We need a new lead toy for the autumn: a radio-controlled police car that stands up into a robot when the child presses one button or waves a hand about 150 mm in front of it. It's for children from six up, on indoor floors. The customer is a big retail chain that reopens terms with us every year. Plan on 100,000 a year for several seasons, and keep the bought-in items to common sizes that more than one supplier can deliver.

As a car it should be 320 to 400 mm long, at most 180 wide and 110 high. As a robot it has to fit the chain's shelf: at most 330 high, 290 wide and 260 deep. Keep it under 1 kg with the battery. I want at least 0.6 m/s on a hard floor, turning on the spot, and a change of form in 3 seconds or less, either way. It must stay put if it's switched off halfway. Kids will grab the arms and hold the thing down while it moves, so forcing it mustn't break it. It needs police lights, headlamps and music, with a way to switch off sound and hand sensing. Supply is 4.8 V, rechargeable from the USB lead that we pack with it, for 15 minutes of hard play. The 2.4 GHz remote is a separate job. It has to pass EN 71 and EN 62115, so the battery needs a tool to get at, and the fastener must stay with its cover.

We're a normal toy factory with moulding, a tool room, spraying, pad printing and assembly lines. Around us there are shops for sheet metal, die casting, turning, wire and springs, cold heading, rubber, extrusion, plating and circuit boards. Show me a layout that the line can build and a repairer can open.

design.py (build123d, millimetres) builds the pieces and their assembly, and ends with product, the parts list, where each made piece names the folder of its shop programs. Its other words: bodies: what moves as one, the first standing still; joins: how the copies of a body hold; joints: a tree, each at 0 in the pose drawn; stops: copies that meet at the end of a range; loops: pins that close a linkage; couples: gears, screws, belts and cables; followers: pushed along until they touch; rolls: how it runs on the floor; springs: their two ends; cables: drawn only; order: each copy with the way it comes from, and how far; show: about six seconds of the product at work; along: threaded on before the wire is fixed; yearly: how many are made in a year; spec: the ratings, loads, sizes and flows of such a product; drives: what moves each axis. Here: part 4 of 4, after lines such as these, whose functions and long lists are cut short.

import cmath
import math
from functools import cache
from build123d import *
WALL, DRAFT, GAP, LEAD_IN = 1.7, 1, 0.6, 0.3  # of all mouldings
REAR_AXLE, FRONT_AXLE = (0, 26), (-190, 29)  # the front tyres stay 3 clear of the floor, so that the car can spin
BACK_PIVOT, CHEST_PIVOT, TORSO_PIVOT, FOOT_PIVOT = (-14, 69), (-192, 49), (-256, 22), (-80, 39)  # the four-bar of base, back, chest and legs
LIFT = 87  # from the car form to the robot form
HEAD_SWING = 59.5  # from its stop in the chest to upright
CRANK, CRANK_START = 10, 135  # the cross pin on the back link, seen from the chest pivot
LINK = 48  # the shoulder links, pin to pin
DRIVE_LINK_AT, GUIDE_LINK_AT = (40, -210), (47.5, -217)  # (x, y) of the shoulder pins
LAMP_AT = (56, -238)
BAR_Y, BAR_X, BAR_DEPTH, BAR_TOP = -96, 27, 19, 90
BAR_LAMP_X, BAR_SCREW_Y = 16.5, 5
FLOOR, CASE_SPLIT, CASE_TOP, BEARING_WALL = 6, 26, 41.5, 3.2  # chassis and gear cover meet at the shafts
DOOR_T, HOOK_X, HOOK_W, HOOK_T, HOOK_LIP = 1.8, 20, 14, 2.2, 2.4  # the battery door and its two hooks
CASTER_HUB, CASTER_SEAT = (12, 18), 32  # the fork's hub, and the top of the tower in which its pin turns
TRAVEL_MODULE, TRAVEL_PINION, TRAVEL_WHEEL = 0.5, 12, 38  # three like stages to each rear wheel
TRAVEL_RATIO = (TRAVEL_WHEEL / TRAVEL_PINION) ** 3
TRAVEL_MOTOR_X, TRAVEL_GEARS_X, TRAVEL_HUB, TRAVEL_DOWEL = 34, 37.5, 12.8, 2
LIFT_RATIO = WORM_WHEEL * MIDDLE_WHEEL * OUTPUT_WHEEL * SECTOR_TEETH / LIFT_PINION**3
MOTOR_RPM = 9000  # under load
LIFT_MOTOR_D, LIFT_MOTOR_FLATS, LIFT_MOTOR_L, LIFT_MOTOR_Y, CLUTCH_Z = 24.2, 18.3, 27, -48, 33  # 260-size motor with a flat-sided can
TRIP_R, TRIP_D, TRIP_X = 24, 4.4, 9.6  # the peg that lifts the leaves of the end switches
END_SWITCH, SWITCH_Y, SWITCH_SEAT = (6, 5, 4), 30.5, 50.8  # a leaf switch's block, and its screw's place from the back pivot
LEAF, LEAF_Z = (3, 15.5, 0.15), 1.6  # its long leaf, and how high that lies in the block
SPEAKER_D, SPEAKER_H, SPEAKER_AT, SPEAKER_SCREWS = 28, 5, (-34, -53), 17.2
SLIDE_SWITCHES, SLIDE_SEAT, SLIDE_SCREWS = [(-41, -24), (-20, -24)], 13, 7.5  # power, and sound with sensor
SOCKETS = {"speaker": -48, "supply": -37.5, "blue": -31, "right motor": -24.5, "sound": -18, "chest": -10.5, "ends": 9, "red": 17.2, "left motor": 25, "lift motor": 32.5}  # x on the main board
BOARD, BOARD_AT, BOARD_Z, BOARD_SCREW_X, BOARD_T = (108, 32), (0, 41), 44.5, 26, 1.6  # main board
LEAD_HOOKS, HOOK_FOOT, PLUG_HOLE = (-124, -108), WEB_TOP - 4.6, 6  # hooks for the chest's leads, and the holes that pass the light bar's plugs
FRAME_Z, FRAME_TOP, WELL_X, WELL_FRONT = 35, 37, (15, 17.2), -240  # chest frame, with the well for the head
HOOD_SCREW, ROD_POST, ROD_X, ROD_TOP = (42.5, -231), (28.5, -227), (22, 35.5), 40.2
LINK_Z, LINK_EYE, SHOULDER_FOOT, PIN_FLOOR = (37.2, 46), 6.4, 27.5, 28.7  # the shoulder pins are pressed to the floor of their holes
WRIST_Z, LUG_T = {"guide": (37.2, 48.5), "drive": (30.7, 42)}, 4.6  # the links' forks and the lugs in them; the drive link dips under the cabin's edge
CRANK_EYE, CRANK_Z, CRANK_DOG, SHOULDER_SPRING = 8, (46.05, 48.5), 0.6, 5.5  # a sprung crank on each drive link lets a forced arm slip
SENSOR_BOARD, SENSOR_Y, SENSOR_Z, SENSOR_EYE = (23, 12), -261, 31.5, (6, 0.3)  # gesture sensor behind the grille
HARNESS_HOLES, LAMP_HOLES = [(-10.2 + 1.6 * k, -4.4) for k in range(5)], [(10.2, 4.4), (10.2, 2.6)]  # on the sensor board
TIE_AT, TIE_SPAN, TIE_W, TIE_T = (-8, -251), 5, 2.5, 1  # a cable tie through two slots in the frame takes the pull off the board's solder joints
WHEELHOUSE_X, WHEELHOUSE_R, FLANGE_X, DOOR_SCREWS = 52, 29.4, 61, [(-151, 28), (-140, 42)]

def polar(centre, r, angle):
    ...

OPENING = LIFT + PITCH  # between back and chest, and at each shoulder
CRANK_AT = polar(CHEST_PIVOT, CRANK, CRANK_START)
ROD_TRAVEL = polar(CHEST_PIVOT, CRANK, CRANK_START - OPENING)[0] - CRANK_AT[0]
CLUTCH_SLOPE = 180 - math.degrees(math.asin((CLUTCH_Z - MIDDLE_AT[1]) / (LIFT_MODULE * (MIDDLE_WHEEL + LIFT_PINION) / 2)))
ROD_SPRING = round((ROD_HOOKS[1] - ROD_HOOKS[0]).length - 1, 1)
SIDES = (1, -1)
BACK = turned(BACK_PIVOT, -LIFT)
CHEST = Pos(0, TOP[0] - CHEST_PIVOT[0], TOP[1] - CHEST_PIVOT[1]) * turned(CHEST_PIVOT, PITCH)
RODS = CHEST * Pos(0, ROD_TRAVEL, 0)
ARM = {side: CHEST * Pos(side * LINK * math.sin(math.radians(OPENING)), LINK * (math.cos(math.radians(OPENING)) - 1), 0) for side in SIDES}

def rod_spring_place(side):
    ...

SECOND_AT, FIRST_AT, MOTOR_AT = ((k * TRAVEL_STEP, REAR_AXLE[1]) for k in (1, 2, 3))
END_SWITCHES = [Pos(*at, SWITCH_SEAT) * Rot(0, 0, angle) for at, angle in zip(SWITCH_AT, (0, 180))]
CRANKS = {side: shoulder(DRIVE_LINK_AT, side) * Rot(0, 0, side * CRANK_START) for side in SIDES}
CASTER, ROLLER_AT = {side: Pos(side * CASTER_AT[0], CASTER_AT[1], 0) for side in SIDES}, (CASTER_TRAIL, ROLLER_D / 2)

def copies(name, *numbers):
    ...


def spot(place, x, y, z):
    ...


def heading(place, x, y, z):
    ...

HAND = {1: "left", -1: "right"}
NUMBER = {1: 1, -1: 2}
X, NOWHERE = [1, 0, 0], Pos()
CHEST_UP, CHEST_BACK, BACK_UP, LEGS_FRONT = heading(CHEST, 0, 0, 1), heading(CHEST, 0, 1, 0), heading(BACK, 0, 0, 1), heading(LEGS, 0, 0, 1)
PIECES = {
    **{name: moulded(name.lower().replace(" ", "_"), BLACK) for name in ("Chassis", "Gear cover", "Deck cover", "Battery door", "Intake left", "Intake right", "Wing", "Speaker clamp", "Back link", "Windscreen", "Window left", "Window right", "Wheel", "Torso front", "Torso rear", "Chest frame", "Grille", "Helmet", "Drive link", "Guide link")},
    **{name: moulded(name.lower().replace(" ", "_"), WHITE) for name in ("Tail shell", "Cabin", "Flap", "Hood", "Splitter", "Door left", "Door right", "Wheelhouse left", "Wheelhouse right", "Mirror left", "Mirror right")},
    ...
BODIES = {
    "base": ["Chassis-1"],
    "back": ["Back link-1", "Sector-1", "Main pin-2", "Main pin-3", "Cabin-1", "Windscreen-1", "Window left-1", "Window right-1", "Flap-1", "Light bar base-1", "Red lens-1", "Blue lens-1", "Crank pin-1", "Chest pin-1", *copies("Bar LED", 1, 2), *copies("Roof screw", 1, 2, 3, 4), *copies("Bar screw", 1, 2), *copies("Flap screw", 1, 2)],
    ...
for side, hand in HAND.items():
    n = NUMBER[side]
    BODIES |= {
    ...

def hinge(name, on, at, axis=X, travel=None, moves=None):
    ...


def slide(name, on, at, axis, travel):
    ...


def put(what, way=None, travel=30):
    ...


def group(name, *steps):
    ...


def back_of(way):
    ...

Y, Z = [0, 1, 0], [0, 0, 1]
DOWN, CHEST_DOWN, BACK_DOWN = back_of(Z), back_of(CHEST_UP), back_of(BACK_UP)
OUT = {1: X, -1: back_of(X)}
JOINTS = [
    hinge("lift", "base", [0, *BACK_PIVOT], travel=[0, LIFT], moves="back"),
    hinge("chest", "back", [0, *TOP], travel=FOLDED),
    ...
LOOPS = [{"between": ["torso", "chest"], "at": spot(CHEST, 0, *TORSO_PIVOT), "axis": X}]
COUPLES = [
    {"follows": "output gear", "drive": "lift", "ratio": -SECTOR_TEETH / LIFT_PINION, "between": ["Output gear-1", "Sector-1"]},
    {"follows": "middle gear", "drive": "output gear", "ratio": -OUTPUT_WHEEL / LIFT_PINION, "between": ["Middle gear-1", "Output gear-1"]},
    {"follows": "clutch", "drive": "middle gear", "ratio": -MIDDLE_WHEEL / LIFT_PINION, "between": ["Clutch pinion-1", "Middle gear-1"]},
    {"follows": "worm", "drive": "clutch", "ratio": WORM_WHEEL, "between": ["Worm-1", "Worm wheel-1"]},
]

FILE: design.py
JOINS = [
    *([a, b, "press"] for a, b in (("Worm-1", "Lift rotor-1"), ("Clutch pinion-1", "Clutch shaft-1"), ("Main pin-1", "Gear cover-1"), ("Foot pin-1", "Chassis-1"), ("Crank pin-1", "Back link-1"))),
    *([pin, piece, "press"] for pin in copies("Main pin", 2, 3) for piece in ("Back link-1", "Sector-1")),
    ["Chest pin-1", "Back link-1", "press"], ["Chest pin-2", "Chest frame-1", "press"], ["Battery insert-1", "Chassis-1", "press"], ["Battery socket-1", "Battery-1", "press"], ["Cable tie-1", "Chest frame-1", "tie"],
    *([f"{part}-{k}", f"Wheel-{k}", how] for part, how in (("Rim", "glue"), ("Tyre", "press")) for k in (1, 2, 3, 4)),  # the tyres are stretched on
    *([pin, "Chest frame-1", "press"] for name in ("Shoulder pin", "Drive pin") for pin in copies(name, 1, 2)),
    *([a, b, "glue"] for a, b in (("Windscreen-1", "Cabin-1"), ("Body armour-1", "Torso front-1"), ("Wing-1", "Tail shell-1"), ("Red lens-1", "Light bar base-1"), ("Blue lens-1", "Light bar base-1"))),
]
for side, hand in HAND.items():
    n, (ax, ay), (bx, by), z = NUMBER[side], DRIVE_LINK_AT, GUIDE_LINK_AT, sum(LINK_Z) / 2
    train = [(f"{hand} wheel", f"Axle gear-{n}", REAR_AXLE), (f"{hand} second gear", f"Second gear-{n}", SECOND_AT), (f"{hand} first gear", f"First gear-{n}", FIRST_AT), (f"{hand} rotor", f"Motor pinion-{n}", MOTOR_AT)]
    swing = [0, side * OPENING]
    JOINTS += [
        *(hinge(name, "base", [side * TRAVEL_GEARS_X, *at]) for name, _, at in train),
        hinge(f"{hand} caster", "base", spot(CASTER[side], 0, 0, CASTER_HUB[1]), Z),
        hinge(f"{hand} roller", f"{hand} caster", spot(CASTER[side], 0, *ROLLER_AT)),
        slide(f"{hand} rod", "chest", spot(RODS, side * ROD_POST[0], ROD_POST[1], ROD_TOP), CHEST_BACK, [-ROD_TRAVEL, 0]),
        hinge(f"{hand} shoulder", "chest", spot(CHEST, side * ax, ay, z), CHEST_UP, swing, f"{hand} drive link"),
        hinge(f"{hand} guide link", "chest", spot(CHEST, side * bx, by, z), CHEST_UP, swing),
        hinge(f"{hand} arm", f"{hand} drive link", spot(ARM[side], side * ax, ay + LINK, sum(WRIST_Z["drive"]) / 2), CHEST_UP, back_of(swing)),
        hinge(f"{hand} front wheel", f"{hand} arm", spot(ARM[side], side * WHEELHOUSE_X, *FRONT_AXLE)),
    ]
    LOOPS += [
        {"between": [f"{hand} rod", "back"], "type": "slot", "at": spot(BACK, side * (ROD_X[0] + 2), *CRANK_AT), "axis": X, "along": CHEST_UP},
        {"between": [f"{hand} rod", f"{hand} drive link"], "type": "slot", "at": spot(CRANKS[side], 0, CRANK, CRANK_Z[0] - 2), "axis": CHEST_UP, "along": X},
        {"between": [f"{hand} guide link", f"{hand} arm"], "at": spot(ARM[side], side * bx, by + LINK, z), "axis": CHEST_UP},
    ]
    COUPLES += [{"follows": fast, "drive": slow, "ratio": -TRAVEL_WHEEL / TRAVEL_PINION, "between": [pinion, wheel]} for (slow, wheel, _), (fast, pinion, _) in zip(train, train[1:])]
    JOINS += [
        *([f"{a}-{n}", f"{b}-{n}", "press"] for a, b in (("Motor pinion", "Travel rotor"), ("Axle gear", "Rear axle"), ("Wheel", "Rear axle"), ("Caster fork", "Caster pin"), ("Roller", "Roller pin"))),
        *([f"{a}-{n}", f"{b}-1", "glue"] for a, b in (("Bar LED", "Light bar base"), ("Headlamp LED", "Chest frame"))),
        *([f"{plate} plate {hand}-1", "Torso front-1", "glue"] for plate in ("Chest", "Knee", "Shin")),
        *([pin, f"Wheelhouse {hand}-1", "press"] for pin in copies("Wrist pin", 2 * n - 1, 2 * n)),
        [f"Wheel-{n + 2}", f"Front axle-{n}", "press"], [f"Mirror {hand}-1", f"Door {hand}-1", "glue"], [f"Intake {hand}-1", "Tail shell-1", "glue"],
        [f"Window {hand}-1", "Cabin-1", "glue"], [f"Lamp lens {hand}-1", "Hood-1", "glue"],
    ]


def travel_steps(side):
    n, out = NUMBER[side], OUT[side]
    return [
        group(f"first gear {n}", put(f"First gear-{n}"), put(f"Travel dowel-{2 * n - 1}", out, 20)),
        group(f"second gear {n}", put(f"Second gear-{n}"), put(f"Travel dowel-{2 * n}", out, 20)),
        group(f"axle {n}", put(f"Rear axle-{n}"), put(f"Axle gear-{n}", out)),
        group(f"travel train {n}", put([f"Travel motor-{n}", f"Travel rotor-{n}"]), put(f"Motor pinion-{n}", out, 10), *(put(f"@{part} {n}", back_of(Y)) for part in ("first gear", "second gear", "axle"))),
        put(f"@travel train {n}", Z),
        group(f"caster {n}", put(f"Caster fork-{n}"), put(f"Roller-{n}", DOWN, 15), put(f"Roller pin-{n}", out, 12)), put(f"@caster {n}", DOWN), put(f"Caster pin-{n}", Z, 25),
    ]


def wheel_steps(k, out):
    return [group(f"wheel {k}", put(f"Wheel-{k}"), put(f"Tyre-{k}", out), put(f"Rim-{k}", out)), put(f"@wheel {k}", out)]


def arm_steps(side):
    n, hand, out = NUMBER[side], HAND[side], OUT[side]
    return [
        group(f"{hand} arm", put(f"Wheelhouse {hand}-1"), put(f"Front axle-{n}", back_of(out)), *wheel_steps(n + 2, out), put(f"Door {hand}-1", out), put(copies("Door screw", 2 * n - 1, 2 * n), back_of(out), 12), put(f"Mirror {hand}-1", out)),
        put(f"@{hand} arm", out), put(copies("Wrist pin", 2 * n - 1, 2 * n), CHEST_DOWN, 15),
    ]


def both_hands(name):
    return [f"{name} {hand}-1" for hand in HAND.values()]


ORDER = [
    put("Chassis-1"), put("Battery insert-1", DOWN, 15), put("Speaker-1", Z), put("Speaker clamp-1", Z), put(copies("Speaker screw", 1, 2), Z),
    *(put([f"Slide switch-{k}", f"Slide knob-{k}"], Z) for k in (1, 2)), put(copies("Switch screw", 1, 2, 3, 4), Z),
    *travel_steps(1), *travel_steps(-1),
    group("lift motor", put(["Lift motor-1", "Lift rotor-1"]), put("Worm-1", back_of(Y), 15)), put("@lift motor", Z),
    group("output gear", put("Output gear-1"), put("Lift dowel-2", X)),
    group("middle gear", put("Middle gear-1"), put("Lift dowel-1", X)),
    group("clutch", put("Clutch shaft-1"), *(put(copy, back_of(X), 55) for copy in ("Worm wheel-1", "Dog ring-1", "Clutch spring-1", "Clutch pinion-1"))),
    group("lift train", put("@output gear"), put("@middle gear", back_of(Y)), put("@clutch", [0, *polar((0, 0), 1, CLUTCH_SLOPE)])), put("@lift train", Z),
    put("Gear cover-1", Z, 50), put(copies("Base screw", 5, 6, 7, 8), DOWN), put("Deck cover-1", Z), put(copies("Deck screw", 1, 2), Z),
    put("Main board-1", Z), put(copies("Board screw", 1, 2), Z),
    group("light bar", put("Light bar base-1"), put(copies("Bar LED", 1, 2), BACK_DOWN, 15), put(["Red lens-1", "Blue lens-1"], BACK_UP, 10)),
    group("cabin", put("Cabin-1"), put(["Windscreen-1", *both_hands("Window")], BACK_UP)),
    group("back", put("Back link-1"), put("Sector-1", BACK_DOWN, 50), put(copies("Main pin", 2, 3), X, 65), put("Flap-1", BACK_UP), put(copies("Flap screw", 1, 2), BACK_DOWN, 12),
          put("@cabin", BACK_UP, 40), put(copies("Roof screw", 1, 2, 3, 4), BACK_DOWN, 12), put("@light bar", BACK_UP), put(copies("Bar screw", 1, 2), BACK_DOWN, 12)),
    put("@back", Z, 60), put("Main pin-1", X, 65), *(put([f"End {part}-{k}" for part in ("switch", "leaf", "contact")], Z) for k in (1, 2)), put(copies("End screw", 1, 2), Z),
    group("torso", put("Torso front-1"), put("Torso rear-1", back_of(LEGS_FRONT)), put(copies("Torso screw", 1, 2, 3), back_of(LEGS_FRONT), 40), put("Body armour-1", LEGS_FRONT),
          *(put(both_hands(f"{plate} plate"), LEGS_FRONT) for plate in ("Chest", "Knee", "Shin"))),
    group("grille", put("Grille-1"), put("Sensor board-1", CHEST_BACK), put("Sensor screw-1", CHEST_BACK, 12)),

    group("chest", put("Chest frame-1"), put(both_hands("Push rod"), CHEST_UP), put(copies("Washer", 1, 2), CHEST_UP), put(copies("Rod screw", 1, 2), CHEST_UP),
          *(put(copies(name, 1, 2), CHEST_UP) for name in ("Guide link", "Shoulder pin", "Drive link")), put(both_hands("Shoulder crank"), CHEST_UP),
          put(copies("Shoulder spring", 1, 2), CHEST_UP), put(copies("Washer", 3, 4), CHEST_UP), put(copies("Drive pin", 1, 2), CHEST_UP)),
    # Headlamps and harness come soldered to the sensor board; the harness is pressed into the back link's hooks once the chest is pinned on.
    group("front", put("@torso"), put("@chest", CHEST_UP), put("Chest pin-2", X, 45), {"put": ["Splitter-1"], "path": [heading(CHEST, 0, 0, -3), heading(CHEST, 0, -4, -9), heading(CHEST, 0, -60, 0)]},
          put("@grille", back_of(CHEST_BACK)), put(copies("Grille screw", 1, 2), CHEST_BACK, 12), put(copies("Headlamp LED", 1, 2), CHEST_DOWN, 10), put("Cable tie-1") | {"in_place": "tied"}),
    put("@front", back_of(Y), 80), put("Foot pin-1", X, 82),
    group("head", put("Head lever-1"), put("Face-1", CHEST_UP), put("Helmet-1", CHEST_UP), put("Head screw-1", CHEST_DOWN, 12)),
    {"put": ["@head"], "path": [heading(CHEST, 0, 0, 10), heading(CHEST, 0, -25, 15)]},
    put("Chest pin-1", X, 45), put("Crank pin-1", X, 55), put(copies("Rod spring", 1, 2), CHEST_UP), *arm_steps(1), *arm_steps(-1),
    group("hood", put("Hood-1"), put(both_hands("Lamp lens"), CHEST_UP)), put("@hood", CHEST_UP, 70), put(copies("Hood screw", 1, 2), CHEST_DOWN, 45),
    group("tail", put("Tail shell-1"), put(both_hands("Intake"), DOWN), put("Wing-1", Z)),
    {"put": ["@tail"], "path": [[0, 0, 2], [0, 10, 0], [0, 0, 8], [0, 160, 0]]}, put(copies("Base screw", 1, 2, 3, 4), DOWN, 40), *wheel_steps(1, X), *wheel_steps(2, back_of(X)),
    group("battery", put("Battery-1"), put("Battery socket-1", back_of(Y), 10)), put("@battery", DOWN),
    {"put": ["Battery door-1"], "path": [[0, -HOOK_LIP - 0.1, 0], [0, 0, -15]]}, put("Battery screw-1", DOWN, 12), put("Battery clip-1", back_of(Y), 10),
]


def wire(d, colour, *stretches):
    """Each stretch is a body, the frame that its points are drawn in, and the points."""
    points = [(body, spot(place, *p)) for body, place, way in stretches for p in way]
    ways = [(Vector(points[min(k + 1, len(points) - 1)][1]) - Vector(points[max(k - 1, 0)][1])).normalized() for k in range(len(points))]
    return {"d": d, "finish": f"{colour} plastic", "through": [[body, p, [round(v, 3) for v in way]] for (body, p), way in zip(points, ways)]}


def plug(name, pin, pins=2, pitch=2):
    """Where a lead leaves its socket on the main board."""
    x, y, z = SOCKETS[name] + (pin - (pins - 1) / 2) * pitch, BOARD_AT[1] - BOARD[1] / 2, BOARD_Z + BOARD_T + 2
    return [(x, y + 2, z), (x, y - 3, z)]


def in_base(d, colour, *way):
    return wire(d, colour, ("base", NOWHERE, way))


def past_back_pivot(x):
    """A lead's way from the back pivot along the gooseneck to the link's web."""
    return [(x, *polar(BACK_PIVOT, r, angle)) for r, angle in ((14, 256), (25, 251), (32, 235), (32, 210), (32.5, 187))]


CABLES = []
for k, colour in enumerate(("red", "black")):
    step, (px, py), (sx, sy), (mx, my) = 2 * k - 1, SLIDE_SWITCHES[0], SLIDE_SWITCHES[1], SPEAKER_AT
    from_pack = [(-34.7 - step, -101.5, 9.3), (-34.7 - step, -107.5, 9.3), (-36 - step, -113 - step, 12), (-41, -110, 17 + step), (-41.5, -100, 12 + step), (-41, -93, 18 + step), (-35, -87, 16 + step), (-32.5 + step, -82, 10), (-32.5 + step, -75, 10), (-31 + step, -71, 19), (-30 + step, -66, 23.5)]  # slack enough to draw the plug out of the bay
    lug = (END_SWITCH[1] / 2 + 1.6, (LEAF_Z, END_SWITCH[2] - 0.6)[k] + 0.1)
    over_case = lambda x: [(x, 2, 46), (x, -11, 44.5), (x, -17, 37), (x, -18.5, 26)]
    if k:
        CABLES += [in_base(1.3, "black", *plug("supply", 1), *over_case(-35.5), (-35, -25, 23.5), (-32, -40, 23.5), *from_pack[::-1])]
    else:
        CABLES += [in_base(1.3, "red", *from_pack, (-39, -42, 23.5), (px, py - 5, 23.5), (px, py, SLIDE_SEAT + 8)), in_base(1.3, "red", *plug("supply", 0), *over_case(-39), (px + 3, py, SLIDE_SEAT + 8))]
    CABLES += [
        in_base(0.8, colour, *plug("sound", k, 2, 1.25), *over_case(-19.5 + step), (sx + 3 * k, sy, SLIDE_SEAT + 8)),
        in_base(0.8, colour, *plug("speaker", k, 2, 1.25), *over_case(-32.5 + step * 0.6), (mx + 2.5 + step, -32, 20), (mx + 3 * step, my + 12, FLOOR + WALL + 2.8)),
        in_base(1, colour, *plug("lift motor", k), (31.5 + step * 0.6, 15.5, 43), (30 + step, 10, 35), (28 + 2 * step, -12, 29), (28 + 2 * step, LIFT_MOTOR_Y + LIFT_MOTOR_L, 28)),
        *(in_base(1, colour, *plug(f"{hand} motor", k), (side * 25 + step, 15.5, 43), (side * 24 + step, 19, 36.5), (side * 16 + step, 25, 36), (side * (12 - step), 31, 37), (side * 10.5, MOTOR_AT[0] + 3 * step, MOTOR_AT[1] + 7.5)) for side, hand in HAND.items()),
        in_base(0.8, colour, *plug("ends", k, 4, 1.25), (TRIP_X + 3.5 * step, 20.6, 49.5), (TRIP_X + 3.3 * step, 20.6, 51.5 + k), spot(END_SWITCHES[0], step, *lug)),
        in_base(0.8, colour, *plug("ends", k + 2, 4, 1.25), (14 + k, 19.5, 45), (15 + k, 12, 43.5), (15 + k, -20, 43), (15 + k, -38, 44), (15 + k, -46, 49 + k), (14.5, -49, 51.5 + k), spot(END_SWITCHES[1], -1, *lug)),
    ]
    for side in SIDES:
        x, leg = side * (18 + k), side * BAR_LAMP_X + 1.25 * step
        CABLES += [
            wire(0.8, colour, ("base", NOWHERE, [*plug("red" if side > 0 else "blue", k, 2, 1.25), (x, 5, 54), (x, -7, 61.5)]), ("back", BACK, [*past_back_pivot(x), (x, -58, 70.5), (x - side, -74, 70.5), ((x + leg) / 2, -84, 70.5), (leg, BAR_Y + 3, 71), (leg, BAR_Y, 76), (leg, BAR_Y, BAR_TOP - 6.5)])),
            wire(0.8, colour, ("chest", CHEST, [(side * LAMP_HOLES[k][0], SENSOR_Y, SENSOR_Z + LAMP_HOLES[k][1]), (side * 10.2, -259.4, 34 - k), (side * 10, -252, 33 - k), (side * 19, -243, 33 - k), (side * 36, -238.2, 33 - k), (side * 49, -239, 29 - k), (side * LAMP_AT[0] + 1.25 * step, LAMP_AT[1], FRAME_Z - 5)])),
        ]
# At the chest pivot the harness makes a loop whose span is the same in both forms.
for k, colour in enumerate(("red", "black", "yellow", "green", "white")):
    lane, (x, y) = 0.9 * (k - 2), HARNESS_HOLES[k]
    shifted = lambda *way: [(p[0] + lane, *p[1:]) for p in way]
    CABLES += [wire(0.8, colour, ("base", NOWHERE, [*plug("chest", k, 5, 1.25), *shifted((-12, 5, 54), (-14, -7, 61))]),
                    ("back", BACK, shifted(*past_back_pivot(-14), (-12, -58, 71.5), (-7, -85, 73.5), *((-6.4, at, HOOK_FOOT + 2.1) for at in LEAD_HOOKS[::-1]), (-3, -140, 72), (4, -158, 67), (8, -172, 58), (8, *polar(CHEST_PIVOT, 15, 12)))),
                    ("chest", CHEST, [*shifted((2, *polar(CHEST_PIVOT, 8, 12 - OPENING / 2)), (-5, -189, 39), (-12, -194, 33.5), (-18.5, -201, 33.7), (-18.5, -208, 33.9), (-18.5, -230, 33.9), (-17, -238, 33.5), (-10, -245, 34), *((TIE_AT[0], TIE_AT[1] + way * TIE_W, FRAME_Z - 0.45) for way in (1, -1))), (x, -257.5, 30), (x, SENSOR_Y, SENSOR_Z + y)]))]

product = {
    "name": "Transforming police car robot",
    "yearly": 100000,
    "pieces": PIECES,
    "bodies": BODIES,
    "joins": JOINS,
    "joints": JOINTS,
    "loops": LOOPS,
    "couples": COUPLES,
    "followers": [
        {"joint": "head", "between": ["Head lever-1", "Crank pin-1"], "toward": 1},
        *({"joint": f"{form} leaf", "between": [f"End leaf-{k}", "Sector-1"], "toward": -1} for k, form in ((1, "car"), (2, "robot"))),
        *({"joint": f"{form} contact", "between": [f"End contact-{k}", f"End leaf-{k}"], "toward": -1} for k, form in ((1, "car"), (2, "robot"))),
    ],
    # They take up the play of the arms' linkage and hold each door on its stop with 6 N at the rod.
    "springs": [{"copy": f"Rod spring-{NUMBER[side]}", "from": ["chest", spot(rod_spring_place(side), 0, 0, 0)], "to": [f"{hand} rod", spot(rod_spring_place(side), 0, 0, ROD_SPRING)]} for side, hand in HAND.items()],
    "stops": [
        {"joint": "lift", "at": 0, "between": ["Sector-1", "Chassis-1"]},
        {"joint": "lift", "at": LIFT, "between": ["Back link-1", "Chassis-1"]},
        {"joint": "head", "at": HEAD_SWING, "between": ["Head lever-1", "Chest frame-1"]},
    ],
    "drives": [
        # The worm locks itself, and the clutch slips at the peak. After an end switch closes the motor runs on for 0.06 s, onto the stop.
        {"joint": "lift", "by": ["Lift motor-1", "Lift rotor-1"], "rated": 0.7, "peak": 1.2, "speed": round(6 * MOTOR_RPM / LIFT_RATIO)},
        *({"joint": f"{hand} wheel", "by": copies("Travel motor", NUMBER[side]) + copies("Travel rotor", NUMBER[side]), "rated": 0.02, "peak": 0.08, "speed": round(6 * MOTOR_RPM / TRAVEL_RATIO)} for side, hand in HAND.items()),
    ],
    # It also turns and spins by running its wheels against each other, and the casters swing round when it backs
    "rolls": {"along": back_of(Y), "wheels": [[f"{hand} {kind}", f"{name}-{NUMBER[side]}"] for kind, name in (("wheel", "Tyre"), ("roller", "Roller")) for side, hand in HAND.items()]},
    # Pack 4.8 V, 2.5 A at most: red lead through the power switch to the supply socket, then a resettable fuse.
    # 4.8 V rail: four MOSFET bridges of 4 A (left motor, right motor, lift motor, speaker, each on its own pair), and the light bar.
    # A resettable fuse of 0.5 A guards each travel motor against a stall, and a suppressor clamps the rail when the car is pushed.
    # 3.3 V rail, 60 mA, from a regulator: controller, radio, gesture sensor, headlamps.
    # Inputs: two end switches (four leads), sound switch (pair), sensor. Outputs: light bar (two pairs), speaker (pair).
    # Five leads to the chest carry 3.3 V, ground, emitter, sensor and headlamps. The power switch cuts all drives.
    # The leads end in keyed plugs at the main board and are drawn without them; the remote and the charging lead are left out
    "cables": CABLES,
    # To reach the main board: in the car form, swing the arms open against their dogs, undo four screws and lift the tail off.
    "order": ORDER,
    "show": [{"light": True, "move": {"roll": 100}, "seconds": 0.8}, {"move": {"lift": LIFT}, "seconds": 2.2}, {"move": {"roll": 0}, "seconds": 0.8}, {"move": {"lift": 0}, "seconds": 2.2}],
    "spec": {"grams": 850, "volts": 4.8, "size": [255, 225, 290]},
}
